Small and medium fabricators weld short seams on steel parts, such as seat frames, brackets and exhausts, in cells where clamps crowd the joint. They need a six-axis arc-welding robot arm that comes complete with wire feeder and torch. It stands on the floor beside the fixture and works from an existing control cabinet. Today's complaints are torch cables that snag on clamps, and long stops when a cable or a battery has to be changed.

The arm works in spatter, dust and fumes for two or three shifts a day. A person may stand near it during set-up, so it must hold its position when power fails. A programming mistake must not let it tear its own cables at the base, shoulder or elbow.

This is a middle-priced product: cost matters, but less than uptime. The maker is a machine builder that buys in its motors and reducers. It has no gear grinder, and its boring head is too small for the largest bores.

| Item | Target or limit |
|---|---|
| Yearly volume | 1,500 |
| Reach, base axis to wrist bending axis | 1,390 mm |
| Payload at the tool flange | 3 kg |
| Mass with feeder and torch | 155 kg at most |
| Repeatability at the wire tip | ±0.1 mm |
| Turn about the base | ±150° at least |
| 90° swing about the base, arm stretched | 1 s at most |
| Turn of the torch about the flange axis | ±180° at least |
| Welding current | 350 A at 60 % duty |
| Wire and shielding gas | 1.2 mm; 20 l/min at 0.5 bar |
| Supply | three-phase 200 V, 1.5 kVA |
| Surroundings | 0 to 45 °C |
| Floor plate | four M16 anchors on a 260 mm square |

The designer's answer:

**What loads the arm**

The worst case at rest is the arm stretched level with 3 kg on its flange. The shoulder then holds everything beyond it. The worst case in motion is a fast swing about the base in the same pose. Welding itself hardly loads the arm, but it asks for a steady wire tip. I name the axes from the floor out: S, L, U, R, B and T.

**Keeping the torch cable away from the clamps**

A cable hung outside the arm needs no bores. But it needs slack for the torch's full turn, and that slack sweeps past the clamps. I lead the cable through the arm instead. The roll axis R and the flange both have a bore of at least 41 mm, which passes the cable's 23 mm plug. The feeder stands behind the elbow with its wire 8 mm above axis R, so the cable runs almost straight in.

A cable fixed to the flange would be twisted by T. Its plug is therefore clamped to the wrist and sits in a socket round which the shock sensor turns. Only R still twists the cable, and B bends it.

**Reach, and where the motors sit**

The lower arm is 570 mm long. The upper arm has a 200 mm offset and 640 mm of length, which make 670.5 mm. With the shoulder 150 mm ahead of S, the reach is 150 + 570 + 670.5 = 1,390.5 mm.

A push rod from the shoulder could drive the elbow and keep its motor off the arm. But U travels 185°, and a simple parallelogram would pass its dead centre. So motor and reducer sit on the elbow axis.

The motors of B and T could sit at the wrist without belts. At 0.8 kg each, they would stand about 0.33 m further out than at the upper arm's root and add 1.6 × 9.81 × 0.33 = 5 N m to the shoulder. The shoulder has about 1 N m to spare, so they stay at the root and drive through toothed belts.

**Torque, axis by axis**

- **L:** the stretched arm takes about 411 N m, by my mass estimate. The next smaller reducer is rated 167 N m, so L gets the 412 N m size at 105 to 1. At 160°/s its 1.2 kW motor turns at 2,800 rpm, under its 3,000 limit.
- **S:** the moving inertia is about 50 kg m². The peak of 550 N m gives 11 rad/s², so 150°/s is reached in 0.24 s.
- **U:** upper arm, wrist, payload and the elbow's overhang take about 120 N m of the rated 167.
- **B:** the payload takes 3 × 9.81 × 0.2 = 5.9 N m. Wrist and torch, about 4 kg centred 0.17 m out, add 6.7. The rating is 16 N m.
- **R:** it carries the same 12.6 N m with the wrist bent sideways, plus a little for the motors below its axis. Its rating is 18 N m.
- **T:** 3 kg held 100 mm off the axis takes 2.9 N m of the rated 5.

S, L and U use cycloidal reducers, whose own bearings carry the links. R and B use strain wave reducers at 50 to 1. All six motors have spring-applied brakes.

**Play, without a gear grinder**

Gears that stay as hobbed need room for hardening distortion, so each pair has 0.16 mm of backlash cut in. That would show at the wire tip. R's pinion and the flange gear therefore each carry a second, sprung wheel that bears on the opposite flank. On R, six springs of 68 N at 27 mm give 11 N m at the pinion, or 18 N m at the arm. On T, three of 45 N at 33 mm give 4.5 N m.

The bought bevel pair in T's drive keeps 0.03 mm. Through the last gear stage that is about 0.025 mm at the tip, 62 mm off the axis. Shims set it at assembly.

**Links and their making**

The base does not move, so it is cast iron. The moving links are A356 aluminium in temper T6; iron, at 2.7 times the density, would overload L at once. At this volume they are sand castings with 1° of draft and 3 mm of machining stock. The thin belt and elbow covers are gravity die cast. Shafts, carriers and gears are turned and hobbed, and brackets are laser cut.

Reducer registers too large for the boring head are milled to a gauge, up to 0.045 mm over nominal. The motor's pilot is cut in the same set-up, which keeps pinion and reducer in line.

**When a program goes wrong**

S and U run into steel posts with urethane sleeves, which bend at about 22 kN before a casting breaks. L meets two urethane buffers 3° past its range. R has a stop plate inside. B and T have software limits only.

**Leads, gas and welding current**

Motor and encoder leads run in three harnesses joined by plugs under covers. One loops round S. The second runs in two wound-spring guards past shoulder and elbow, and inside the lower arm between them. The third winds round R's cable liner like a clock spring.

The torch cable has 45 mm² of copper. At 270 A, the continuous equivalent of 350 A at 60 %, that is 6 A/mm². Gas flows through 12.6 mm² round the wire liner.

Wire, rolls and power block touch only the feeder's insulating head and roll hub. As a second barrier, the feeder's deck stands on laminate spacers. A laminate mount insulates the torch from the flange.

**Assembly and service**

The turret goes onto the base with its reducer, then motor S, the L drive and the lower arm. The elbow and wrist are built separately. The wrist goes on before the bevel pair is shimmed and the belts are tensioned. Covers, feeder and torch come last.

The torch cable can be changed with the torch in place. A fresh encoder battery is plugged in before the old one comes off, so no axis loses its count. How long either change takes is still to be timed.

**Check against the brief**

- **Reach:** met, 1,390.5 mm, with U at about 73° and inside its range.
- **Payload:** to be tested. With its centre at the flange, L needs an estimated 411 of 412 N m, so nothing more may be added to the arm. That is no margin on an estimate: all parts beyond the shoulder must be weighed before release and, if heavier, be lightened, or L be given a larger reducer.
- **Mass:** met by estimate, about 140 kg of the 155 allowed; to be weighed.
- **Repeatability:** to be tested.
- **Turn about the base:** met, ±170°.
- **90° swing:** about 0.84 s by estimate; to be tested.
- **Torch turn:** met, ±200°.
- **350 A at 60 %:** to be tested for heat at the torch.
- **Wire:** met; liner and tip are for 1.2 mm.
- **Gas flow:** to be tested.
- **Supply:** the motors add up to 2.7 kW, but do not all work at full power together. The average draw is to be tested.
- **Holding without power:** met by estimate. The R and B brakes have the least in hand, each about twice its load. On R that is 0.34 × 50 × 80/48 = 28 N m at the arm, against about 13.
- **Cables after a programming mistake:** S, L and U have hard stops at both ends; to be tested at full speed.
- **0 to 45 °C:** to be tested.
- **Spatter, dust and fumes:** R and T have shaft seals and the belt covers gaskets; the whole arm's tightness is to be tested.
- **Two or three shifts:** not shown. L's 412 N m is a life rating at 15 rpm, and L turns at up to 27. The reducers' life has to be worked out for a welding cycle.
- **Control cabinet:** open. The buyer must confirm that it has six 200 V servo amplifiers for these motors, and 24 V brake outputs.
- **Floor plate:** met, four 18 mm holes on a 260 mm square.
- **Volume:** the processes suit 1,500 a year. Cost: not costed.

The weakest spot after L's margin is the elbow's cable guard. With U fully folded, its inner radius falls to an estimated 31 mm. Guard and torch cable both need a life test, and the torch cable is treated as a wearing part.

design.py (build123d, millimetres) builds the pieces and their assembly, and ends with product, the parts list, where each made piece names the folder of its shop programs. Its other words: bodies: what moves as one, the first standing still; joins: how the copies of a body hold; joints: a tree, each at 0 in the pose drawn; couples: gears, screws, belts and cables; order: each copy with the way it comes from, and how far; show: about six seconds of the product at work; stands: false if it is held, hung or bolted down; mounted: what a wall, door or bench holds; yearly: how many are made in a year; spec: the ratings, loads, sizes and flows of such a product; drives: what moves each axis; tools: tool points with their payload; harnesses: wires and cables with their ends, holds and runs, cut to length; tolerances: datums, sizes and fits that matter, by piece. Part 1 of 7:

FILE: design.py
"""Six-axis arc-welding robot with hollow arm and wrist: reach 1390, payload 3 kg.

Axes from the floor out: S, L, U, R, B, T. Each link is drawn in its own frame as it stands in the
zero pose (lower arm upright, upper arm level, flange looking down): x forward, z up, -y the near side.
"""
import math
from bisect import bisect
from collections import namedtuple
from functools import cache
from itertools import accumulate

from build123d import *


# ---- Skeleton
L_AHEAD, L_HEIGHT = 150, 450
LOWER_LENGTH, R_OFFSET, UPPER_LENGTH = 570, 200, 640
T_OFFSET, FLANGE_DROP = 30, 200
POSE = {"S": 0, "L": -61, "U": -21, "R": 13, "B": -15, "T": 0}
RANGE = {"S": (-170, 170), "L": (-90, 155), "U": (-80, 105), "R": (-150, 150), "B": (-45, 180), "T": (-200, 200)}

# ---- Shop sizes
DRAFT, STOCK = 1, 3  # sand castings: degrees; machining stock
BRUSHED = 0.3  # the broken edge of a sheet piece that is too long for the tumbler
DIE_STOCK = 1.5  # on the joint faces of the covers, which are cast in steel dies
LEAD_IN = 0.5
BLEND, SMALL_BLEND = 4, 3  # radii between the masses of a casting; its lesser inside corners stay sharp
PRESS = 0.01  # interference of a bearing's ring
MILLED_PLAY = 0.02  # the middle of H7: registers too large for the boring head are milled to a bore gauge, with a spring pass
PITCH = {3: 0.5, 4: 0.7, 5: 0.8, 6: 1, 8: 1.25, 10: 1.5, 12: 1.75}  # ISO 261
CLEAR = {3: 3.4, 4: 4.5, 5: 5.5, 6: 6.6, 8: 9, 10: 11, 12: 13.5, 16: 18}  # ISO 273
CAP_HEAD = {3: (5.5, 2.5), 4: (7, 3), 5: (8.5, 4), 6: (10, 5), 8: (13, 6), 10: (16, 8), 12: (18, 10)}  # ISO 4762: head, key
COUNTERSINK = 2.24  # ISO 10642: head over thread

# ---- Bought drives
Servo = namedtuple("Servo", "side length flange pilot pilot_high circle screw shaft shaft_long rotor mouth plug")
SERVO_1200 = Servo(130, 190, 12, 110, 6, 145, 8, 22, 36, 70, 150, 28)
SERVO_600 = Servo(80, 160, 10, 70, 3, 90, 6, 16, 36, 44, 124, 28)
SERVO_100 = Servo(40, 127, 6, 30, 2.5, 46, 4, 8, 25, 20, 96, 10)
SERVO_100_SEALED = SERVO_100._replace(mouth=102, plug=16)  # with M12 sockets, for use outside a casting
Cycloid = namedtuple("Cycloid", "flange thick circle screw spigot back front output face bolt_circle bolt spread")
CYCLOID_40 = Cycloid(190, 24, 175, 8, 160, 22, 40, 135, 46, 92, 12, 33)  # ordered with M12 threads in the output
CYCLOID_20 = Cycloid(145, 20, 133, 6, 124, 20, 33, 105, 38, 80, 10, 28)
CYCLOID_RATIO, CYCLOID_SCREWS = {"S": 121, "L": 105, "U": 121}, 16  # motor L makes 2800 rpm at the axis's top speed
CRANK_BORE = 12  # the two crankshafts' bores let grease through the output flange
MOTOR_BEHIND, MOTOR_WALL = 55, 18  # from a cycloidal reducer's seat to its motor's face; the wall under that face
INPUT_SHANK, INPUT_FROM, INPUT_TO = 35, 7, 80  # input gear, measured from the motor's face
INPUT_BORE, INPUT_SEAL, INPUT_SEAL_AT = SERVO_600.pilot, (35, 72, 8), 9
WAVE_FLANGE, WAVE_THICK, WAVE_CIRCLE, WAVE_SPIGOT = 70, 10, 63, 56  # flat strain wave unit, size 17
WAVE_OUTPUT, WAVE_FACE, WAVE_PLATE, WAVE_BOLTS, WAVE_PILOT = 38, 16, 8, 24, 48
WAVE_RATIO, WAVE_SCREWS = 50, range(0, 360, 60)
WAVE_DOWELS, B_DOWEL, B_DOWEL_DEEP = (0, 180), (3, 12), 7.5  # on B two coiled pins, which fill both holes without play, bear the motor's 53 N m with 2.2 kN each; they shear at 3.8
SMALL_SHAFT, SHAFT_FLAT, JOURNAL = 8, 3.5, 7.99  # flat: from the axis; the wrist's shafts are ground to 8 g6
NIP, SHIM = 0.3, 0.3  # a shaft ends short of its hub, so that the end screw clamps the stack; shims are chosen at assembly, 0.1 to 0.5
F688, F688_FLANGE = (8, 16, 5), 1.1
END_FLOAT = 0.3  # one bearing locates a shaft; the other stands so far clear of its shoulder, so that no clamping force passes the balls
SHAFT_COLLAR = 10.5  # what bears on an inner ring is no larger
O_CORD, O_GROOVE = 2, (2.8, 1.55)

# ---- End stops
POST_D, POST_PRESS, POST_DEEP, POST_COLLAR = 20, 0.05, 38, (28, 10)  # S and U: in a crash at full speed the post bends at 22 kN, before a casting breaks
SLEEVE_BORE, SLEEVE_D, SLEEVE_LONG = 19.6, 36, 32
BUFFER_D, BUFFER_LONG, BUFFER_STUD = 40, 20, 16  # L: pressed square against a cast abutment

# ---- Scissor wheels: springs turn a loose wheel against its gear, so that the two bear on both flanks of the mating gear
Scissor = namedtuple("Scissor", "module teeth split top hub groove ring radius count d wire coils fitted free setting")  # d: of springs and pins
R_SCISSOR = Scissor(1.5, 48, 138.5, 145, 16, 15.2, 20, 27, 6, 5, 1, 7, 12, 15, 28)  # 6 x 68 N: no play up to 18 N m on R
T_SCISSOR = Scissor(1, 81, 39, 44, 55, 53.4, 61, 33, 3, 4, 0.8, 7, 9.5, 12, 35)  # 3 x 45 N: no play up to 4.5 N m on T
SCISSOR_PLAY, SLOT_PLAY = 0.05, 0.2
RING_THICK, RING_GROOVE = 1, 1.1  # DIN 471: a ring and the width of its groove
SETTING_PIN = 3  # a taper-nosed pin through gear and wheel, at the setting radius, holds both rows of teeth in line until they are in mesh

# ---- Base
FOOT, FOOT_THICK, ANCHOR_PITCH, SOLE_WIDTH, SOLE_HIGH = 300, 18, 260, 40, 6
DRUM_D, DRUM_ROOM, BASE_HEIGHT = 298, 278, 165
PEDESTAL_D, PEDESTAL_ROOM, PEDESTAL_TOP, PEDESTAL_THICK = 154, 124, 100, 35
BOX_BACK, BOX_WIDTH, BOX_LOW, BOX_HIGH, BOX_STEP = -275, 176, 130, 178, -218
BOX_ROOM = [(-72, FOOT_THICK, 8), (72, FOOT_THICK, 8), (72, 163, 8), (-72, 163, 8)]  # y, z
DOWELS = [(136, -96), (-136, 104)]
STOP_RADIUS, STOP_HEIGHT = 190, 124
STOP_BOSS = [(130, -38, 0), (STOP_RADIUS + 22, -20, 16), (STOP_RADIUS + 22, 20, 16), (130, 38, 0)]
S_ZERO, S_ZERO_D = -170, 8  # at zero a pin drops through the turret's dog into the base
EARTH_AT, EARTH_WASHER = (-240, -40, 140), (6.4, 11, 0.7)  # faces the connector box's opening
PANEL_THICK, PANEL_SIZE = 4, (170, 166)
PANEL_SCREWS = [(y, z) for y in (-79, 79) for z in (15, 89, 163)]
SOCKET_Y, SOCKET_Z, SOCKET_FLANGE = 34, 70, 4.5
POWER_HOLES, ENCODER_HOLES = (32, 103), (32, 83)  # heavy-duty housings, sizes 16 B and 10 B
BOARD_SIZE, BOARD_HOLES, BOARD_AT, STANDOFF = (76, 36, 1.6), (68, 28), (30, 141), 8
BATTERY_D, BATTERY_LONG, BATTERY_AT = 18, 50, (-42, 146)
LOOP_RADIUS, LOOP_LOW, LOOP_MOVING = 125, 29, 195  # the harness's loop round S: its height on the floor, and the angle of its clip on the turret
CLIP_POST = (20, 22, 58)  # long, wide, top; it faces down the connector box, so that a straight driver reaches the clip's screw
CLIP_PLATE, CLIP_PLATE_SCREWS = (14, 38, 6), [(0, -12.5), (0, 12.5)]  # the turret's clip comes in on this plate, which is screwed from above
DRAIN_CHANNEL, DRAIN_Y, DRAIN_Z = (16, 96, 3), -48, 80  # old grease leaves reducer S by its crank bores, a channel in the pedestal and a pipe through the drum
DRAIN_D, DRAIN_LONG, DRAIN_THREAD, DRAIN_HEAD = 10, 85, 14, 10
TRUNK_D, GUARD_D, LEAD_D = 16, 39, 9

# ---- Turret
S_SEAT = PEDESTAL_TOP + CYCLOID_40.face
DISC_UNDER = 168
DISC = [(0, 140), (200, 140), (200, 160), (330, 160), (330, 181), (320, 186), (130, 194), (120, 206), (0, 206)]  # diameter, z
RING_D, RING_FACE, RING_BORE, RING_CIRCLE, RING_BACK = 240, -35, 192, 216, 45
RING_HOLES = (30, 0, -30, -60)
L_STOP_ALONG, L_STOP_Y, L_STOP_HALF, L_OVERRUN = 128, -70, 23, 3  # where the buffers meet the lower arm's flanks, and how many degrees past the range
S_DOG = [(0, -200), (11, -199.8), (11, -179), (28, -160)]  # half width and outer end of the dog's blade and of its flared root
S_DOG_INNER, S_DOG_Z = -153, (134, 195)
S_NIPPLE, S_VENT = (-15, 74, 199), (-66, -38)
TAB_WIDTH, TAB_TOP, TAB_HOLE = 48, 141, (-8, 133)
L_SEAT, BARREL_D, NECK_FAR_FACE = -5, 208, 88
NECK = [(48, 175, 0), (150, 175, 0), (226, 280, 160), (256, 440, 0), (48, 440, 0)]
NECK_FAR = [(50, 176, 0), (136, 176, 0), (206, 275, 120), (214, 344, 16), (50, 344, 16)]
NECK_ROOM = [(72, 212, 12), (144, 212, 12), (192, 280, 60), (198, 330, 12), (72, 330, 12)]
CHEEK = [(-148, 176, 0), (70, 176, 0), (70, 340, 0), (30, 340, 40), (-148, 200, 14)]
WELL_HALF, WELL_FRONT, WELL_FLOOR = 47, 58, 196
CABLE_BOX = [(-136, 170, 14), (142, 170, 14), (142, 278, 14), (60, 308, 60), (10, 334, 30), (-62, 334, 30), (-136, 230, 50)]
CABLE_ROOM = [(-121, 190, 10), (126, 190, 10), (126, 222, 10), (30, 242, 20), (22, 302, 10), (0, 319, 16), (-54, 319, 16), (-121, 225, 36)]
CABLE_BOX_FACE, TURRET_COVER_THICK = -134, 3
TURRET_COVER_SCREWS = [(-126, 181), (0, 180), (132, 181), (132, 268), (26, 316), (-90, 281)]
TURRET_GUARD = (-70, 222)  # the guard leaves the cover along axis L, so that it takes nearly half of that axis's turn as twist
GLAND_THREAD, GLAND_PITCH, GLAND_STUD, GLAND_FLATS, GLAND_HEXAGON, GLAND_LONG, GUARD_BORE = 40, 1.5, 12, 46, 6, 24, 29

# ---- Lower arm: rows are (along, half width, depth from the flat back, fullness)
ARM_BACK, HUB_FACE, HUB_SEAT = -49, -47, -51
LOWER_ROWS = [(0, 80, 84, 3), (40, 72, 101, 3.6), (85, 61, 110, 5), (130, 57, 111, 6), (240, 57, 111, 6), (380, 57, 111, 6),
              (420, 57, 106, 6), (470, 58, 85, 6), (520, 59, 63, 6), (570, 60, 48, 6)]
LOWER_ROOM = [(78, 46, 90, 6), (112, 47, 92, 8), (240, 47, 92, 8), (380, 47, 92, 8), (420, 47, 86, 8), (470, 47, 64, 7), (494, 46, 53, 6)]
LOWER_WALL = 10
SHOULDER_HUB_D, ELBOW_HUB_D, SHOULDER_BOSS_D, ELBOW_BOSS_D = 182, 142, 156, 125
U_POST = (18, ARM_BACK - 1, LOWER_LENGTH - 141)  # meets the elbow's column 2 degrees past the folded end of U and its tail 1 past the open end
U_ZERO = 79.5  # radius at which a pin passes through the arm into the elbow's ring at zero
SHOULDER_WASHER, ELBOW_WASHER = (13, 24, 2.5), (10.5, 18, 1.6)  # 146 MPa on the casting at 45 kN a bolt, 138 MPa at 22 kN
SHOULDER_RECESS = [(-40, -60, 8), (0, -74, 70), (40, -60, 8), (40, 60, 60), (22, 106, 22), (-22, 106, 22), (-40, 60, 60)]
ELBOW_RECESS = [(-20, 402, 24), (20, 402, 24), (46, 468, 120), (59, 624, 52), (-59, 624, 52), (-46, 468, 120)]
SHOULDER_FLOOR, ELBOW_FLOOR, SHOULDER_PAD_D = -86, -78, 128
HUB_THREAD_CIRCLES = (108, 98)  # one M4 between two bolts of each hub
SADDLES, SADDLE_PITCH, SADDLE_PAD, SADDLE_SPOT = (126, 346), 64, -146, -157
SADDLE_SIZE = (76, 50, 12)  # clamps the shoulder's guard on the lower pad
GUARD_TIE, GUARD_SLANT, GUARD_TIES, TIE_NOTCH = (-92, 356), 30, (0, -16), (8, 3)  # a bracket on the upper pad aims the elbow's guard out of its opening
GUARD_FOOT, GUARD_TONGUE, GUARD_TONGUE_WIDE = 18, (16, -26), 26
WELD_NUT = (11, 4.4, 8)  # DIN 929 M6: across flats, height when welded, hole

# ---- Elbow housing, about U
ELBOW_NEAR, ELBOW_FAR, U_RING_FACE, U_RING_D, U_RING_BORE, U_SEAT = -35, 82, -45, 170, 148, -13
COLUMN = [(40, -30, 0), (80, -22, 0), (92, -8, 20), (151, 24, 10), (151, 150, 0), (64, 150, 0), (60, 84, 20), (0, 84, 0)]
COLUMN_FAR = [(70, 0, 6), (92, -7, 10), (152, 24, 10), (168, 112, 0), (150, 150, 0), (66, 150, 0)]
COLUMN_ROOM = [(74, 62, 8), (98, 8, 8), (141, 32, 8), (141, 100, 8), (110, 100, 8), (110, 135, 0), (74, 135, 0)]
TAIL = [(-161, 88, 3), (-161, 54, 8), (-84, 9, 0), (-40, 9, 0), (-40, 88, 0)]
TAIL_PANEL = [(-154, 77, 4), (-154, 58, 4), (-91, 21, 4), (-91, 77, 4)]
TAIL_TOP, TAIL_FAR = 84, 20
U_LUGS = [[(70, -20, 0), (94, -28, 4), (95, -53, 6), (83, -65, 4), (55, -50, 0)], [(-72, -25, 0), (-75, -56, 4), (-62, -66, 4), (-45, -55, 0)]]
LUG_FACE, STOP_PAD, STOP_PAD_THICK = -38, (82, 91, -48, -36), 8
STOP_CHEEK = [(72, -36, 0), (91.5, -36, 1), (91.5, -30.5, 1), (72, -24.5, 0)]
LIFT_LUG = [(107, 285, 0), (165, 285, 0), (134, 323, 8), (107, 323, 8)]
EYE_BOLT_AT = (121, 0, 321)  # M12 for hoisting: over the centre of gravity with L and U at -20
DRUM_BACK, DRUM_FRONT = 62, 173
DRUM = [(0, 55), (208, 55), (212, 102), (200, 112), (196, 150), (194, 180), (0, 180)]  # diameter, x
LOOP_ROOM_D, GEAR_ROOM_D, LOBE_D, LOBE_FACE = 186, 156, 114, 158
BULKHEAD = (118, 129)
SIDE_BOX = [(63, 250, 6), (63, 180, 10), (76, 120, 10), (126, 54, 6), (156, 82, 12), (160, 104, 20), (160, 250, 8), (146, 274, 8), (118, 276, 8), (104, 258, 20)]
SIDE_POCKET = [(92, 118, 6), (126, 78, 6), (148, 102, 6), (148, 128, 6), (98, 128, 4)]
SIDE_WINDOW = [(86, 176, 8), (113, 176, 8), (113, 238, 8), (74, 236, 8), (74, 196, 8)]
SIDE_FACE, ELBOW_COVER_DEEP, COVER_WALL, COVER_DRAFT = -107, 56, 4, 3
ELBOW_COVER = [(67, 244, 10), (67, 189, 10), (81, 183, 8), (80, 167, 20), (95, 142, 20), (88, 120, 10), (128, 74, 10), (155, 103, 14), (155, 242, 12), (138, 256, 12)]
ELBOW_COVER_SCREWS = [(126, 66), (141, 265), (74, 168), (84, 134)]
COVER_BLANKS, COVER_BLANKS_OUT, COLUMN_BLANK = (203, 230), 44, ((157.82, 68, 56), -10.3)  # button heads shut the threads for the user's clips
BACK_COVER_THICK, BACK_COVER_ANGLES, GROMMET_AT, GROMMET_D = 2, (70, 125, 235, 290), (62, 152), 16
BACK_TIE = (-58, 252)  # the harness is tied to a bridge between two holes
LEAD_ENTRY = 18  # height of the slit rubber block under motor R
BRACKET = [(142, 106, 10), (142, 200, 4), (126, 200, 4), (126, 115, 6)]
MOUTH_AT, MOUTH_TURN, MOUTH_SLANT, MOUTH_TONGUE = (122, 104), 29, 18, (15, 15)  # the bracket's tongue is bent outward, and the guard with it
MOUTH_ARCH = ((108, 97, 0), 41, 28)  # in the cover's wall: place, angle, height of the guard's middle
BRACKET_SCREWS, BRACKET_THICK = [(134, 150), (134, 190)], 2
BLANKING_SCREWS, BLANKING_SEAT, TAIL_HOLES = [(64, 74), (-74, 69)], -32, [(-139, 67), (-98, 68)]

# ---- Axis R, along x
R_BEARING, R_BEARING_AT, R_SEAL = (100, 150, 20), 154, (100, 120, 12)
R_SPIGOT, R_CIRCLE, R_RETAINER_CIRCLE, R_BOLT_CIRCLE = 166, 180, 158, 86
R_MODULE, R_TEETH, R_PINION_TEETH, R_TEETH_AT = R_SCISSOR.module, 80, R_SCISSOR.teeth, (132, R_SCISSOR.top)
R_CENTRES = R_MODULE * (R_TEETH + R_PINION_TEETH) / 2
R_TIP, R_PINION_TIP = R_MODULE * (R_TEETH + 2), R_MODULE * (R_PINION_TEETH + 2)
BACKLASH = 0.08  # cut into each gear; the scissor wheels take it up
# With no gear grinder the flanks stay as hobbed: a pair's 0.16 of backlash holds the 0.05 by which each wheel moves in hardening
R_HOUSING = [(150 - PRESS, 154.2), (R_SPIGOT - 0.1, 154.2), (R_SPIGOT - 0.1, DRUM_FRONT), (194, DRUM_FRONT), (194, 188), (186, 191), (120, 191),
             (120, 179), (115, 179), (115, 176), (134, 176), (134, 174), (150 - PRESS, 174)]  # the shoulder bears on the outer ring alone; a lip stops the seal
R_RETAINER, R_RETAINER_THICK = (134, 165), 6
R_RETAINER_AT = R_BEARING_AT - R_RETAINER_THICK
R_SHAFT = [(76, 160), (100 + PRESS, 160), (100 + PRESS, 174), (112, 174), (112, 178), (100, 178), (100, 196), (76, 196)]
R_GEAR = [(72, 116), (100, 116), (100, 132), *[(R_TIP, x) for x in R_TEETH_AT], (112, R_TEETH_AT[1]), (112, R_BEARING_AT), (99.98, R_BEARING_AT), (99.98, 160 - NIP), (72, 160 - NIP)]
R_PINION = [(10, 134), (WAVE_OUTPUT, 134), (WAVE_OUTPUT, 132), (R_PINION_TIP, 132), (R_PINION_TIP, R_SCISSOR.split),
            (R_SCISSOR.hub - SCISSOR_PLAY, R_SCISSOR.split), (R_SCISSOR.hub - SCISSOR_PLAY, 147.5), (10, 147.5)]
R_ADAPTER = [(30, -26), (WAVE_FLANGE, -26), (WAVE_FLANGE, -WAVE_THICK), (WAVE_PILOT - 0.02, -WAVE_THICK), (WAVE_PILOT - 0.02, -8.4), (30, -8.4)]
R_HOUSING_HEADS, R_BOLT_HEADS = 183, 126
R_GEAR_SCREWS, R_DOWEL_ANGLE, R_DOWEL = (0, 180), 90, (5, 45)  # two screws hold the gear to the shaft; one pin clocks gear, shaft and upper arm, and so the stop
R_DOWEL_OUT = (R_DOWEL[1] - R_SHAFT[-1][1] + R_SHAFT[0][1]) / 2  # at each end of the shaft
R_STOP_AT, R_STOP_ANGLE, R_STOP_THICK, R_DOG_CIRCLE = 114, 135, 4, 88  # a screw head on the gear meets a plate 5 degrees past either end of the range
R_STOP_PLATE, R_STOP_SCREWS = [(41, -15, 1), (52, -19, 4), (72, -19, 4), (72, 19, 4), (52, 19, 4), (41, 15, 1)], [(64, -12), (64, 12)]
CABLE_BORE, LINER_D, LINER_SEAT, LINER_TIE = 42, 50, 48, 108
LINER = [(CABLE_BORE, 56), (LINER_D, 56), (LINER_D, 193), (70, 193), (70, 196), (LINER_SEAT - 0.3, 196), (LINER_SEAT - 0.3, 211), (CABLE_BORE, 211)]
LINER_CIRCLE, LINER_ANGLES = 61, (30, 150)
LINER_SLANT = 50  # the tie holds the harness aslant, the way it winds round the liner
MARK_D, MARK_DEEP = 3, 1  # witness dots, in line at an axis's zero: they tell the motor's turn, and the encoder the rest

# ---- Upper arm: rows are (x, bottom, top, near side, far side, fullness)
ROOT_FACE, ROOT_D, ROOT_WALL = 193, 148, 215
UPPER_ROWS = [(196, -71, 71, -71, 71, 2), (216, -73, 61, -71, 74, 2.5), (246, -75, 52, -71, 79, 3.4), (300, -75, 44, -71, 82, 5), (400, -70, 30, -70, 82, 6), (500, -56, 20, -70, 82, 6)]
BAND, BAND_HALF = [(255, -39), (365, -39), (UPPER_LENGTH, 0)], 46  # middle line and outer half width of the belt housings
BELT_COVER_SCREWS = [(214, -43), (305, 2), (405, 8), (497, 21), (589, 34), (681, 5), (601, -47), (507, -60), (415, -73), (315, -80)]
Side = namedtuple("Side", "sign inner floor seat motor face")  # y of a beam's inner face, room floor, bearing seat, motor pad and cover face
B_SIDE, T_SIDE = Side(-1, -41, -48, -52, -62, -80), Side(1, 69, 77, 75, 70, 88)
FORK = [(ROOT_WALL, -27, 10), (258, -41, 60), (730, -41, 0), (730, 69, 0), (440, 69, 60), (395, 56, 60), (270, 56, 50), (ROOT_WALL, 27, 10)]  # x, y
FORK_POCKET, FORK_POCKET_Y = [(232, -8, 8), (380, -8, 8), (380, 16, 8), (232, 28, 8)], (-55, 68)  # lightens both beams from inside
MOTOR_BOX_TOP, MOTOR_BOX_END, MOTOR_DROP = -21, 391, -48
MOTOR_ROOM = [(214, -26, 3), (214, -50, 10), (240, -78, 10), (385, -76, 6), (385, -26, 3)]
MOTOR_DOOR = [(235, -26, 4), (235, -71, 8), (380, -71, 4), (380, -26, 4)]
ROOT_LUG = [(203, 30, 0), (238, 30, 0), (231, 67, 10), (203, 72, 4)]
FAR_NOSE = (92, UPPER_LENGTH + 11, 1)
NOSE_HOLE = (UPPER_LENGTH + 50, T_SIDE.face - 2, 0)
TIP_LOBE = [(588, -40, 0), (600, -60, 20), (619, -81, 14), (643, -79, 10), (664, -42, 10), (655, -30, 0)]
ZERO_PLATE, ZERO_SCREWS, ZERO_PIN = [(622, -51, 2), (645, -73, 6), (661, -47, 2)], [(643, -63), (650, -54)], (616, -59)
GASKET, GASKET_SET, BELT_COVER_DEEP, BELT_COVER_WALL = 1, 0.8, 14, 3.2  # the gasket is squeezed by 20 %

# ---- Belt drives of B and T
BELT_PITCH, BELT_WIDTH, BELT_LAND, BELT_BACK, BELT_OUT = 5, 8, 0.42, 0.58, 18  # T5; out: from the motor's face to the belt's middle
Belt = namedtuple("Belt", "teeth small large")
B_BELT, T_BELT = Belt(168, 15, 24), Belt(140, 10, 36)
BELT_TOOTH = [(-1.3, 0), (-0.85, 1.2), (0.85, 1.2), (1.3, 0)]
PULLEY_GROOVE, PULLEY_SET = [(-0.5, 1.8), (1.7, 0.8)], 8.5  # T5 groove: depth and half width
MOTOR_PLATE, MOTOR_PLATE_THICK, PLATE_SLOTS = [(-25, -28, 6), (25, -28, 6), (25, 39, 6), (-25, 39, 6)], 4, [(-13, 31), (13, 31)]
INPUT_SPACER, PULLEY_RING, BOSS_D, PULLEY_CUP = 11, 1, 24, 28  # each driven pulley is a cup over its carrier's boss, so that the belt pulls at the outer bearing
INPUT_STACK = 2 * F688[2] + INPUT_SPACER
B_BEARINGS, T_BEARINGS = (-9, -9 - INPUT_STACK), (65, 65 + INPUT_STACK)  # outer faces of the pairs
B_LAND = (B_BEARINGS[0] - F688_FLANGE, B_BEARINGS[1] + F688_FLANGE + END_FLOAT)
T_LAND = (T_BEARINGS[0] + F688_FLANGE, T_BEARINGS[1] - F688_FLANGE - END_FLOAT)
B_PULLEY_END, T_PULLEY_END = -35, 93
PIVOT_BEARING, PIVOT_AT, PIVOT_SHOULDER = (25, 37, 7), 61, 33  # 6805: pressed against a shoulder in the wrist; the carrier's journal slides into it
PIVOT_END = PIVOT_AT + PIVOT_BEARING[2] + END_FLOAT
B_CARRIER = [(16 - PRESS, B_LAND[1]), (BOSS_D, B_LAND[1]), (BOSS_D, -18.5), (WAVE_FLANGE, -18.5), (WAVE_FLANGE, -WAVE_THICK), (WAVE_PILOT - 0.02, -WAVE_THICK),
             (WAVE_PILOT - 0.02, -8.4), (24, -8.4), (24, B_LAND[0]), (16 - PRESS, B_LAND[0])]
B_NIPPLE, B_VENT = (28, 160), (24, 198)  # radius and angle, between the belt's runs and clear of the pulley
CARRIER_SHIM = 0.5  # sets the bevel pinion's depth: chosen at assembly, 0.1 to 0.9 in steps of 0.05, each 0.014 of backlash
T_CARRIER = [(20, PIVOT_AT), (25 - PRESS, PIVOT_AT), (25 - PRESS, PIVOT_END), (28, PIVOT_END), (28, 69), (WAVE_SPIGOT - 0.02, 69),
             (WAVE_SPIGOT - 0.02, T_SIDE.seat + CARRIER_SHIM), (WAVE_FLANGE, T_SIDE.seat + CARRIER_SHIM), (WAVE_FLANGE, 79),
             (BOSS_D, 79), (BOSS_D, T_LAND[1]), (16 - PRESS, T_LAND[1]), (16 - PRESS, T_LAND[0]), (20, T_LAND[0])]
BEVEL_BORE, BEVEL_HUB, BEVEL_PIN = 6, 12, 2  # the pinion is pressed on and cross pinned
T_INPUT = [(0, 53), (BEVEL_BORE + PRESS, 53), (BEVEL_BORE + PRESS, 64), (10, 64), (10, T_BEARINGS[0]), (JOURNAL, T_BEARINGS[0]), (JOURNAL, T_PULLEY_END - NIP), (0, T_PULLEY_END - NIP)]
B_SHAFT_LONG, T_SHAFT_LONG, T_SHAFT_TOP = -1 - B_PULLEY_END - NIP, 160, -6

# ---- Wrist, about B
WRIST_RING = [(0, -180), (94, -180), (94, -145), (84, -122), (80, -120), (0, -120)]  # diameter, z
WRIST_SEAM, WRIST_END = -172, -194
NEAR_LEG = [(-30, 30, 29), (-34, -70, 60), (-15, -122, 30), (-6, -166, 3), (50, -166, 3), (48, -120, 0), (30, -45, 40), (30, 30, 29)]
FAR_HUB = [(-28, 30, 8), (-28, -32, 20), (28, -32, 20), (28, 30, 8)]
FAR_LEG = [(-24, 0, 0), (-17, -60, 80), (-17, -180, 0), (30, -180, 0), (34, -120, 40), (18, -60, 80), (24, 0, 0)]
WRIST_LUG = [(25, -28, 0), (30, -67, 0), (49, -66, 2), (47, -46, 0), (38, -46, 0), (36, -28, 0)]
CHEEKS, WRIST_NEAR, WRIST_FAR, HUB_TOP = (-23, 15), -38, 67, 27
T_MODULE, T_TEETH, T_PINION_TEETH, T_SHAFT_Y = T_SCISSOR.module, T_SCISSOR.teeth, 19, 40
BEVEL_MODULE, BEVEL_TEETH, BEVEL_SET, BEVEL_BACKLASH = 0.8, (18, 45), 21, 0.03
T_UPPER_BEARING, T_LOWER_BEARING, T_UPPER_SEAL, T_LOWER_SEAL = (50, 65, 7), (60, 78, 10), (50, 60, 7), (60, 72, 7)
T_GEAR_ROOM, T_CEILING, END_CAP = 85, -154, (40, 7)
T_SHAFT_BEARINGS = (-17, T_CEILING - F688_FLANGE - END_FLOAT)  # their outer faces
T_COVER_SCREWS = [(70, -26), (-3, -35), (62, 36), (-16, 14)]
LEG_BOSS = (10, 7, -87)  # diameter, x, z
T_ZERO_ANGLE, T_ZERO_PAD = -108, (48.5, 18, 15)  # the pad that bears the zero mark of T: radius, width, height
TOOL_CIRCLE = 51
TOOL_FLANGE = [(CABLE_BORE, 0), (60 + PRESS, 0), (60 + PRESS, 28), (66, 28), (66, 34), (T_TEETH + 2, 34), (T_TEETH + 2, T_SCISSOR.split),
               (T_SCISSOR.hub - SCISSOR_PLAY, T_SCISSOR.split), (T_SCISSOR.hub - SCISSOR_PLAY, 57), (50 + PRESS, 57), (50 + PRESS, 76), (CABLE_BORE, 76)]
T_SHAFT_END = T_SHAFT_TOP - T_SHAFT_LONG
T_PINION_LONG = round(T_SHAFT_BEARINGS[1] - T_SHAFT_END, 1)
T_PINION = [(7, 0), (T_PINION_TEETH + 2, 0), (T_PINION_TEETH + 2, 10), (SHAFT_COLLAR, 10), (SHAFT_COLLAR, T_PINION_LONG), (7, T_PINION_LONG)]
T_SHOULDERS = (T_PINION_LONG + F688[2], T_SHAFT_BEARINGS[0] - F688[2] - T_SHAFT_END)  # each gear is clamped against one, through its bearing's inner ring
T_SHAFT_PROFILE = [(0, NIP), (JOURNAL, NIP), (JOURNAL, T_SHOULDERS[0]), *[(10, z) for z in T_SHOULDERS], (JOURNAL, T_SHOULDERS[1]), (JOURNAL, T_SHAFT_LONG - NIP), (0, T_SHAFT_LONG - NIP)]

# ---- Torch, below the flange
SENSOR_SOCKET, SENSOR_TOP, SENSOR_CASE, SENSOR_END, CLAMP_TOP = -14, -35, -43, -78, -116
SENSOR_D, SENSOR_STEM, SENSOR_CIRCLE, SENSOR_ANGLES = 42, 24, 33, (0, 120, 240)
SWITCH, SWITCH_TOP = (16, 31, -8, 8), SENSOR_CASE - 4
MOUNT_D, MOUNT_STEP, MOUNT_SHOULDER = 66, (63, -18), -28  # the flange screws' counterbores lie whole in the shoulder
MOUNT_HEADS, SENSOR_HEADS, MOUNT_RECESS = -17, -11, 41
TORCH_MOUNT = [(SENSOR_STEM, SENSOR_TOP), (SENSOR_D, SENSOR_TOP), (SENSOR_D, MOUNT_SHOULDER), (MOUNT_STEP[0], MOUNT_SHOULDER), MOUNT_STEP, (MOUNT_D, MOUNT_STEP[1]),
               (MOUNT_D, 4), (60.1, 4), (60.1, 0), (MOUNT_RECESS, 0), (MOUNT_RECESS, SENSOR_HEADS), (SENSOR_STEM, SENSOR_HEADS)]
# The cable's socket turns in the sensor's stem, on a contact band, two slip rings and a gas seal; a clamp holds the plug to the wrist, so T does not twist the cable
ROTARY_SOCKET = [(18, 0), (18, -22), (20, -22), (20, -26)]
PLUG_D, PLUG_BORE, PLUG_FLAT, PLUG_DEEP = 12, 6, 5, 20  # the pin at each end of the torch cable
PLUG_STEM, PLUG_GRIP, TORCH_PLUG_LONG, FEEDER_PLUG_LONG = 20, 23, 109, 20  # its moulded sleeve
CABLE_CLAMP, CABLE_CLAMP_HIGH, CABLE_CLAMP_SLIT = (-16, 40, -16, 20), 10, 2
CABLE_CLAMP_SCREWS, CABLE_PINCH = [(34, -8), (34, 8)], (CABLE_CLAMP[0], 15, CABLE_CLAMP_HIGH / 2)
CLAMP_SIZE, CLAMP_SHIFT, PINCH_AT, CLAMP_SLIT = (32, 22, 22), -3, -13, 3
# The neck plugs through the sensor head's slit collet and an O-ring onto the socket's floor; its index pin runs in the collet's slit
NECK_START, COLLET_D, NECK_SEAL_AT, NECK_CORD, INDEX_AT, INDEX_PIN = -108, 17, -113, 1.5, -134, (2, 6)
NECK_D, NECK_WALL, NECK_RADIUS, NECK_BEND, NECK_STRAIGHTS = 14, 3.5, 90, 28, (56, 22)
NECK_LINER = (3, 1.5)  # outside, bore
NECK_SLEEVE = 0.6  # wall of the insulating sleeve
TIP_HOLDER = [(4.5, -8), (8, -8), (8, 0), (19, 0), (19, 15), (12, 15), (12, 29), (9, 29), (9, 58), (5, 58), (5, 45), (4.5, 44.9)]
NOZZLE_SLEEVE = [(11, 15), (17, 15), (17, 34), (15, 34), (15, 44), (11, 44)]
NOZZLE_BAND = (20, 15)  # knurled for the fingers
NOZZLE = [(14, 34), (NOZZLE_BAND[0], 34), (NOZZLE_BAND[0], 34 + NOZZLE_BAND[1]), (17, 34 + NOZZLE_BAND[1]), (17, 78), (15, 89), (12.5, 89), (12.5, 78), (14, 70)]

# ---- Feeder and its bracket, about U
STAND_THICK, STAND_Y, STAND_FRONT, STAND_HEEL, STAND_BACK, STAND_NOSE = 12, -15, -56, -172, -209, 110
STAND_HOLES = [(-117, 99), (-66, 99)]
STAND_SCREWS, RAIL_SCREWS = [(-153 + 23 * k, STAND_Y) for k in range(4)], [(-194, STAND_Y)]  # four pass through rail and stand into the tail
TAIL_BLANKS = [(-146, -26.5), (-66, -26.5)]  # screws that shut the spare threads in the tail's top
RAIL_TOP, RAIL_THICK, RAIL_HALF, RAIL_FRONT, RAIL_KNEE, RAIL_TAIL, RAIL_BEND = 129, 6, 44, 22, -268, 112, 21
SPACER_HIGH, SPACERS = 7, [(x, y) for x in (-190, 12) for y in (-28, 28)]
DECK_THICK, DECK_SIDES, DECK_BACK, DECK_KNEE, DECK_LIP, DECK_BEND = 5, (-76, 44), -263, 28, 24, 23
DECK_TOP = RAIL_TOP + SPACER_HIGH + DECK_THICK
INSULATOR, DECK_WASHER = (10, 18, 4), (6.4, 17, 3)  # a steel washer spreads each deck screw's load over a laminate one
DECK_NOTCH, SHIELD_NOTCH = [(-175, DECK_SIDES[0]), (-205, -46)], 156  # the near rear corner clears the lower arm until U is 5 degrees past its range
SLEEVE_TOP = SPACER_HIGH + DECK_THICK + 3  # the spacer's sleeve passes the deck and ends inside the laminate washer
SPACER = [(6.6, 0), (18, 0), (18, SPACER_HIGH), (9.8, SPACER_HIGH), (9.8, SLEEVE_TOP), (6.6, SLEEVE_TOP)]
FEEDER_AT, FEEDER_D, WIRE_HEIGHT = (-99, 229), 140, 208
FEEDER_SCREWS = [(x, y) for x in (-140, -8) for y in (-62, 30)]
SHIELD_THICK, SHIELD_SIDES, SHIELD_FRONT, SHIELD_BACK, SHIELD_TOP, SHIELD_END = 3, DECK_SIDES, -236, -282, 264, 186
SHIELD_SCREWS = [(-253, y) for y in (-38, -18, 36)]
SHIELD_ARCH = (-8, 28, 166)  # sides and top of the opening for the welding lead
VALVE_AT, VALVE_HOLE, STRIP_AT, STRIP_SCREWS = (-62, 170), 12.5, (-34, 222), 44
LEAD_HOLE, LEAD_HOLE_D = (-36, 240), 16
DECK_TIE = (-216, 10)
DECK_HOLES = [("tie", [(DECK_TIE[0], DECK_TIE[1] + k) for k in (-6, 6)], 6), ("spacers", SPACERS, 10), ("feeder", FEEDER_SCREWS, CLEAR[6]), ("shield", SHIELD_SCREWS, CLEAR[4])]
SUPPLY_D, SUPPLY_CLIP = 24, 85

# ---- Frames
NEAR, FAR, UP, DOWN, FORE, AFT = (0, -1, 0), (0, 1, 0), (0, 0, 1), (0, 0, -1), (1, 0, 0), (-1, 0, 0)


def on(point, way, turn=0):
    """The frame at a point whose z looks along way."""
    across = Vector(way).cross(Vector(FAR if way[0] else FORE)).cross(Vector(way))
    return Location(Plane(point, across, way)) * Rot(0, 0, turn)


def at(frame, x=0, y=0, z=0):
    return tuple(round(v, 4) for v in (frame * Pos(x, y, z)).position)


def along(frame, way):
    return tuple(round(v, 7) for v in (frame * Pos(*way)).position - frame.position)


def polar(radius, angle):
    return radius * math.cos(math.radians(angle)), radius * math.sin(math.radians(angle))


def circle(frame, d, angles, z=0):
    """Points on a bolt circle; a whole number of angles stands for so many, evenly spaced astride the x axis."""
    if isinstance(angles, int):
        angles = [(k + 0.5) * 360 / angles for k in range(angles)]
    return [at(frame, *polar(d / 2, a), z) for a in angles]


def at_y(y, spots):
    return [(x, y, z) for x, z in spots]


def at_z(z, spots):
    return [(x, y, z) for x, y in spots]


def grid(centre, pitches):
    return [(centre[0] + i * pitches[0] / 2, centre[1] + j * pitches[1] / 2) for i in (-1, 1) for j in (-1, 1)]


def drafted(point, angle):
    """The frame on a casting's side wall that passes through (x, z) of the point at the parting and looks toward the angle, from x toward z."""
    (nx, nz), (lean, out) = polar(1, angle), polar(1, 90 - DRAFT)
    x, y, z = point
    shrink = abs(y) * lean / out
    return Location(Plane((x - nx * shrink, y, z - nz * shrink), (-nz, 0, nx), (nx * out, math.copysign(lean, y), nz * out)))


def crank_circle(size):
    return size.bolt_circle - 28


def tooth_play(module, teeth):
    """The angle by which a gear turns from the middle of its play until a flank bears."""
    return math.degrees(2 * BACKLASH / (module * teeth))


def bolt_groups(size):
    return [side + step * size.spread for side in (0, 180) for step in (-1, 0, 1)]


def pitch_radius(teeth):
    return teeth * BELT_PITCH / (2 * math.pi)


def belt_centres(belt):
    free, step = BELT_PITCH * (belt.teeth - (belt.small + belt.large) / 2), pitch_radius(belt.large - belt.small)
    return (free + math.sqrt(free ** 2 - 8 * step ** 2)) / 4


def motor_x(belt):
    return UPPER_LENGTH - math.sqrt(belt_centres(belt) ** 2 - MOTOR_DROP ** 2)


def belt_slope(belt):
    return math.degrees(math.asin(-MOTOR_DROP / belt_centres(belt)))


HOME = Location()
LOWER = Pos(L_AHEAD, 0, L_HEIGHT) * Rot(0, POSE["L"], 0)
ELBOW = LOWER * Pos(0, 0, LOWER_LENGTH) * Rot(0, -POSE["U"], 0)
UPPER = ELBOW * Pos(0, 0, R_OFFSET) * Rot(POSE["R"], 0, 0)
WRIST = UPPER * Pos(UPPER_LENGTH, 0, 0) * Rot(0, -POSE["B"], 0)
FLANGE = WRIST * Pos(T_OFFSET, 0, -FLANGE_DROP)
NECK_END = Pos(-NECK_RADIUS, 0, NECK_START - NECK_STRAIGHTS[0]) * Rot(0, NECK_BEND, 0) * Pos(NECK_RADIUS, 0, -NECK_STRAIGHTS[1]) * Rot(180, 0, 0)

# Reducers' seats, z toward the output, in the frames of the links that carry them
S_DRIVE = on((0, 0, S_SEAT), DOWN)
L_DRIVE = on((L_AHEAD, L_SEAT, L_HEIGHT), NEAR)
U_DRIVE = on((0, U_SEAT, 0), NEAR)
R_DRIVE = on((BULKHEAD[0], R_CENTRES, R_OFFSET), FORE)
B_DRIVE = on((UPPER_LENGTH, B_SIDE.seat, 0), FAR)
T_DRIVE = on((UPPER_LENGTH, 0, 0), FAR)
L_HUB, U_HUB = on((0, HUB_SEAT, 0), NEAR, 90), on((0, HUB_SEAT, LOWER_LENGTH), NEAR)
R_AXIS, ROLL = on((0, 0, R_OFFSET), FORE), on((0, 0, 0), FORE)
R_STOP = R_AXIS * Rot(0, 0, R_STOP_ANGLE) * Pos(0, 0, R_STOP_AT) * Rot(180, 0, 0)
# Motors' faces, z along the shaft, x toward the sockets
S_MOTOR = S_DRIVE * Pos(0, 0, -MOTOR_BEHIND) * Rot(0, 0, 180)
L_MOTOR = L_DRIVE * Pos(0, 0, -MOTOR_BEHIND) * Rot(0, 0, 180)
U_MOTOR = U_DRIVE * Pos(0, 0, -MOTOR_BEHIND) * Rot(0, 0, 90)
R_MOTOR = R_DRIVE * Pos(0, 0, R_ADAPTER[0][1]) * Rot(0, 0, -90)
B_MOTOR = on((motor_x(B_BELT), B_SIDE.motor, MOTOR_DROP), NEAR, 180)
T_MOTOR = on((motor_x(T_BELT), T_SIDE.motor, MOTOR_DROP), FAR, 180)
# Shafts, turned so that their teeth are in mesh
R_OUTPUT = R_DRIVE * Rot(0, 0, (180 - POSE["R"] * R_TEETH) / R_PINION_TEETH - tooth_play(R_MODULE, R_PINION_TEETH))
R_PINION_AT = ELBOW * R_OUTPUT * Pos(0, 0, -BULKHEAD[0])
B_SHAFT, T_INPUT_SHAFT = B_DRIVE * Rot(0, 0, 180 / B_BELT.large - belt_slope(B_BELT)), T_DRIVE * Rot(0, 0, 180 / T_BELT.large - belt_slope(T_BELT))
B_ROTOR, T_ROTOR = B_MOTOR * Rot(0, 0, belt_slope(B_BELT) + 180 / B_BELT.small), T_MOTOR * Rot(0, 0, 180 / T_BELT.small - belt_slope(T_BELT))
T_MESH = math.degrees(math.atan2(T_SHAFT_Y, -T_OFFSET))
T_SHAFT_TURN = (T_MESH + 180 + (180 + T_MESH * T_TEETH) / T_PINION_TEETH) % (360 / T_PINION_TEETH) - tooth_play(T_MODULE, T_PINION_TEETH)
T_SHAFT = on((0, T_SHAFT_Y, 0), UP, T_SHAFT_TURN)
# Clips: the origin under the screw's head, the eye toward +x, the cable along y
CLIP_FOOT = 2


def clip_eye(d):
    """From a P-clip's screw to the middle of its eye."""
    return d / 2 + 9, 0, d / 2


BASE_CLIP = Location(Plane((clip_eye(TRUNK_D)[2] - LOOP_RADIUS, 0, LOOP_LOW + clip_eye(TRUNK_D)[0]), DOWN, AFT))
CLIP_PLATE_AT = on((*polar(LOOP_RADIUS - clip_eye(TRUNK_D)[0], LOOP_MOVING), DISC_UNDER), DOWN, -LOOP_MOVING)
DISC_CLIP = CLIP_PLATE_AT * Pos(0, 0, CLIP_PLATE[2] + CLIP_FOOT)
TURRET_FACE = on((0, CABLE_BOX_FACE, 0), NEAR)
GLAND = TURRET_FACE * Pos(*TURRET_GUARD, TURRET_COVER_THICK)
LEAD_CLIP = on((82, NECK_FAR_FACE + CLIP_FOOT, 314), FAR, 180)
RAIL_END = Pos(RAIL_KNEE, 0, RAIL_TOP - 2 * RAIL_THICK) * Rot(0, -RAIL_BEND, 0) * Pos(0, 0, 2 * RAIL_THICK)
TAIL_CLIP = RAIL_END * on((-SUPPLY_CLIP, -34, CLIP_FOOT), UP, 90)

PANEL = Location(Plane((BOX_BACK, 0, 0), (0, 1, 0), FORE))  # on the connector plate's inner face
BATTERY_CLIP = PANEL * on((BATTERY_AT[0], BATTERY_AT[1] - clip_eye(BATTERY_D)[0], CLIP_FOOT), UP, 90)
GUARD_SEAT = Pos(0, *GUARD_TIE) * Rot(GUARD_SLANT, 0, 0)  # where the upper guard starts in the lower arm, along z
GUARD_MOUTH = on(at_y(SIDE_FACE, [MOUTH_AT])[0], NEAR, MOUTH_TURN)  # where it ends in the elbow's cover, along x


# ---- Sketches and features
def outline(corners):
    """A polygon of (u, v, corner radius)."""
    with BuildSketch(mode=Mode.PRIVATE) as sketch:
        Polygon(*[c[:2] for c in corners], align=None)
        for u, v, radius in corners:
            if radius:
                fillet(sketch.vertices().sort_by_distance((u, v, 0))[0], radius)
    return sketch.face()


def oblong(u0, u1, v0, v1, radius=0):
    return outline([(u0, v0, radius), (u1, v0, radius), (u1, v1, radius), (u0, v1, radius)])


def disc(d, u=0, v=0):
    return Face(Wire.make_circle(d / 2, Plane((u, v, 0))))


def inset(shape, by):
    return Face(shape.outer_wire().offset_2d(-by))


def egg(large, small, apart):
    """Two circles on the u axis, and their common tangents."""
    angle = math.degrees(math.acos((large - small) / 2 / apart))
    (u0, v0), (u1, v1) = polar(large / 2, angle), polar(small / 2, angle)
    with BuildSketch(mode=Mode.PRIVATE) as sketch:
        with BuildLine():
            ThreePointArc((u0, v0), (-large / 2, 0), (u0, -v0))
            Line((u0, -v0), (apart + u1, -v1))
            ThreePointArc((apart + u1, -v1), (apart + small / 2, 0), (apart + u1, v1))
            Line((apart + u1, v1), (u0, v0))
        make_face()
    return sketch.face()


def laid(shape, way, level):
    """A sketch in (x, y), (x, z) or (y, z), set at a level along the third axis and looking along way."""
    plane = Plane.YZ.offset(level) if way[0] else Plane.XZ.offset(-level) if way[1] else Plane.XY.offset(level)
    face = plane * shape
    return face if face.normal_at().dot(Vector(way)) > 0 else -face


def pad(shape, way, start, end, edge=0, draft=DRAFT, mode=Mode.ADD):
    """Extrudes a sketch from one level to another, with draft and a rounded far edge."""
    with BuildPart(mode=Mode.PRIVATE) as block:
        extrude(laid(shape, way, start), abs(end - start), taper=draft)
        if edge:
            fillet(block.faces().sort_by(Axis((0, 0, 0), way))[-1].edges(), edge)
    add(block.part, mode=mode)


def blend(part, radius, *spots):
    """Rounds the inside edges that pass through the spots."""
    for spot in spots:
        near = [edge for edge in part.edges() if (edge @ 0.5 - spot).length < edge.length]
        fillet(min(near, key=lambda edge: edge.distance_to(spot)), radius)


def prism(shape, way, start, end, mode=Mode.ADD):
    extrude(laid(shape, way, start), abs(end - start), mode=mode)


def rod(frame, d, start, end, mode=Mode.ADD):
    with Locations(frame * Pos(0, 0, (start + end) / 2)):
        Cylinder(d / 2, abs(end - start), mode=mode)


def turned(profile):
    """A closed profile of (diameter, z), revolved about z."""
    with BuildPart(mode=Mode.PRIVATE) as ring:
        with BuildSketch(Plane.XZ):
            Polygon(*[(d / 2, z) for d, z in profile], align=None)
        revolve(axis=Axis.Z)
    return ring.part


def spun(profile, frame=HOME, mode=Mode.ADD):
    add(frame * turned(profile), mode=mode)


def broken(profile, size=LEAD_IN):
    """A turned profile with a chamfer on each square outside corner."""
    points, out = [Vector(d / 2, z) for d, z in profile], []
    hand = sum(a.cross(b).Z for a, b in zip(points, points[1:] + points[:1]))
    for before, corner, after in zip(points[-1:] + points, points, points[1:] + points[:1]):
        a, b = corner - before, after - corner
        if corner.X > 0 and abs(a.dot(b)) < 1e-6 and a.cross(b).Z * hand > 0:
            c = size if min(a.length, b.length) >= 3 * size else 0.2
            out += [corner - a.normalized() * c, corner + b.normalized() * c]
        else:
            out.append(corner)
    return [(round(2 * p.X, 3), round(p.Y, 3)) for p in out]


def section(x, y0, y1, z0, z1, n):
    """A superellipse of fullness n across X, widest at z = 0, from where both halves lean in with draft."""
    y, half, edges = (y0 + y1) / 2, (y1 - y0) / 2, []
    for high in (z1, z0):
        if abs(high) < 1e-6:
            edges.append(Edge.make_line((x, y1, 0), (x, y0, 0)))
            continue
        lean = min(math.tan(math.radians(1.5 * DRAFT)) * abs(high), 0.6 * half)
        turns = [k * math.pi / 400 for k in range(401)]
        rise = [abs(math.sin(t)) ** (2 / n) if 0 < k < 400 else 0 for k, t in enumerate(turns)]
        fine = [Vector(x, y + (half - lean * r) * math.copysign(abs(math.cos(t)) ** (2 / n), math.cos(t)), high * r) for t, r in zip(turns, rise)]
        run = [0, *accumulate((b - a).length for a, b in zip(fine, fine[1:]))]
        spots = [(bisect(run, s := run[-1] * k / 16) - 1, s) for k in range(1, 16)]
        points = [fine[0], *(fine[i] + (fine[i + 1] - fine[i]) * ((s - run[i]) / (run[i + 1] - run[i])) for i, s in spots), fine[-1]]
        ways = [Vector(0, -lean, way * high).normalized() * (run[-1] / 16) for way in (1, -1)]
        edges.append(Edge.make_spline(points, ways, parameters=list(range(17)), scale=False))
    return Wire(edges)


def sculpted(rows, plane, count, mode=Mode.ADD):
    """Lofts rows of section() through evenly spaced stations, on curves that never overshoot them."""
    steps = [math.hypot(b[0] - a[0], max(abs(v - u) for u, v in zip(a[1:5], b[1:5]))) for a, b in zip(rows, rows[1:])]
    rates = [[(v - u) / h for u, v in zip(a, b)] for a, b, h in zip(rows, rows[1:], steps)]
    slopes = [rates[0], *([2 * p * q / (p + q) if p * q > 0 else 0 for p, q in zip(a, b)] for a, b in zip(rates, rates[1:])), rates[-1]]
    stations = []
    for i in range(count):
        s, k = i * sum(steps) / (count - 1), 0
        while k < len(steps) - 1 and s > steps[k]:
            s, k = s - steps[k], k + 1
        t, h = s / steps[k], steps[k]
        stations.append([(1 + 2 * t) * (1 - t) ** 2 * a + t * (1 - t) ** 2 * h * p + t * t * (3 - 2 * t) * b + t * t * (t - 1) * h * q
                         for a, b, p, q in zip(rows[k], rows[k + 1], slopes[k], slopes[k + 1])])
    add(Solid.make_loft([plane * section(*row) for row in stations]), mode=mode)


def cut_teeth(module, teeth, start, end, backlash=BACKLASH):
    """Involute tooth gaps of 20 degrees about z, with a tooth on +x."""
    pitch, pressure = module * teeth / 2, math.radians(20)
    base, root, tip = pitch * math.cos(pressure), pitch - 1.25 * module, pitch + 1.1 * module

    def flank(radius, side):
        roll = math.acos(min(base / radius, 1))
        half = (math.pi * module / 2 + backlash) / (2 * pitch) + math.tan(roll) - roll - math.tan(pressure) + pressure
        return polar(radius, side * math.degrees(half))

    low = max(base, root)
    with BuildSketch(mode=Mode.PRIVATE) as gap:
        with BuildLine():
            for side in (-1, 1):
                ThreePointArc(flank(low, side), flank((low + tip) / 2, side), flank(tip, side))
                if low > root:
                    Line(flank(root, side), flank(low, side))
            Line(flank(root, -1), flank(root, 1))
            Polyline(flank(tip, -1), (tip + module, 0), flank(tip, 1))
        make_face()
    extrude([Pos(0, 0, start) * Rot(0, 0, (k + 0.5) * 360 / teeth) * gap.face() for k in range(teeth)], end - start, dir=UP, mode=Mode.SUBTRACT)


def flatted_bore(start, end, turn=0):
    """The bore for an 8 mm shaft with its flat toward +x."""
    with BuildSketch(Plane(on((0, 0, start), UP, turn)), mode=Mode.PRIVATE) as bore:
        Circle(SMALL_SHAFT / 2)
        with Locations((SHAFT_FLAT + 1, 0)):
            Rectangle(2, SMALL_SHAFT, mode=Mode.SUBTRACT)
    extrude(bore.sketch, end - start, mode=Mode.SUBTRACT)


def flat(start, end, height=SHAFT_FLAT):
    prism(oblong(height, height + 2, -4, 4), UP, start, end, Mode.SUBTRACT)


def folded(points, thick):
    """The section of bent sheet: its middle line, with bends whose inner radius is the thickness."""
    with BuildSketch(mode=Mode.PRIVATE) as sketch:
        line = [Vector(*p) for p in points]
        normals = [(b - a).normalized().rotate(Axis.Z, 90) for a, b in zip(line, line[1:])]
        sides = []
        for side in (1, -1):
            corners = []
            for p, a, b in zip(line, normals[:1] + normals, normals + normals[-1:]):
                q, turn = p + (a + b) * (side * thick / 2 / (1 + a.dot(b))), a.cross(b).Z * side
                corners.append((q.X, q.Y, 0 if abs(turn) < 1e-9 else thick if turn > 0 else 2 * thick))
            sides += corners[::side]
        add(outline(sides))
    return sketch.face()


# ---- Machined features: way is the side from which the tool comes, spots lie on the finished face
Cut = namedtuple("Cut", "kind name way spots size depth rough above", defaults=(0, 0))


def faced(name, way, centre, size):
    """A flat face over an oblong, open all round."""
    return Cut("face", name, way, [centre], size, 0, 0, STOCK + 2)


def milled(name, way, centre, size, above):
    """A flat floor over an oblong with corners of 7."""
    return Cut("pocket", name, way, [centre], size, 0, 0, above)


def sunk(name, way, spots, d, above, rough=0):
    """A round floor: a spot face, counterbore or room. rough: the hole that is there already."""
    return Cut("sink", name, way, spots, d, 0, rough, above)


def seat(name, way, spot, d, depth, rough):
    """A fitting bore with a lead-in."""
    return Cut("seat", name, way, [spot], d, depth, rough)


def drilled(name, way, spots, d, depth, above=0):
    return Cut("drill", name, way, spots, d, depth, 0, above)


def dotted(name, way, spots):
    """Witness dots, left by a drill's point."""
    return Cut("dot", name, way, spots, MARK_D, MARK_DEEP)


def reamed(name, way, spots, d, depth):
    return Cut("ream", name, way, spots, d, depth)


def tapped(name, way, spots, d, depth, above=0):
    return Cut("tap", name, way, spots, d, depth, 0, above)


def countersunk(name, way, spots, screw, depth):
    """Clearance holes for ISO 10642 screws."""
    return Cut("countersink", name, way, spots, CLEAR[screw], depth, COUNTERSINK * screw)


def slotted(name, way, spots, size, depth):
    """Round-ended slots, square to the radius from z. size: width, and length between the ends' centres."""
    return Cut("slot", name, way, spots, size, depth)


def pilot_hole(cut):
    """Diameter and depth of the hole that is drilled ahead of a tap or reamer."""
    if cut.kind == "ream":
        return cut.size - 0.2, cut.depth + 1
    return round(cut.size - PITCH[cut.size] + 0.01, 1), cut.depth + 2 * PITCH[cut.size]


def cut_profile(cut):
    """What a round feature takes away, as (diameter, height over its spot)."""
    d, low, high = cut.size, -cut.depth, cut.above
    if cut.kind == "seat":
        return [(0, low), (d, low), (d, -LEAD_IN), (d + 2 * LEAD_IN, 0), (0, 0)]
    if cut.kind == "spigot":
        return [(d, 0), (cut.rough, 0), (cut.rough, high), (d - 2 * LEAD_IN, high), (d, high - LEAD_IN)]
    if cut.kind == "dot":
        return [(0, low - 0.3 * d), (d, low), (d, high), (0, high)]
    if cut.kind == "countersink":
        return [(0, low), (d, low), (d, (d - cut.rough) / 2), (cut.rough, 0), (0, 0)]
    if cut.kind in ("tap", "ream"):
        pilot, depth = pilot_hole(cut)
        return [(0, -depth - 0.18 * pilot), (pilot, -depth), (pilot, low), (d, low), (d, high), (0, high)]
    return [(0, low), (d, low), (d, high), (0, high)]


def machine(cuts):
    """Takes the listed faces, seats and holes out of the piece that is being built: faces first, then holes."""
    faces, holes = [], []
    for cut in cuts:
        if cut.kind == "slot":
            tool = extrude(Pos(-cut.size[1] / 2, 0) * egg(cut.size[0], *cut.size), cut.depth, dir=-Vector(cut.way), mode=Mode.PRIVATE)
            faces.extend(on(spot, UP, math.degrees(math.atan2(spot[1], spot[0])) + 90) * tool for spot in cut.spots)
            continue
        if cut.kind in ("face", "pocket"):
            u, v = cut.size[0] / 2, cut.size[1] / 2
            tool = extrude(oblong(-u, u, -v, v, 7 * (cut.kind == "pocket")), cut.above, mode=Mode.PRIVATE)
        else:
            tool = turned(cut_profile(cut))
        (holes if cut.kind in ("drill", "tap", "ream") else faces).extend(on(spot, cut.way) * tool for spot in cut.spots)
    for tools in (faces, holes):
        if tools:
            add(tools, mode=Mode.SUBTRACT)
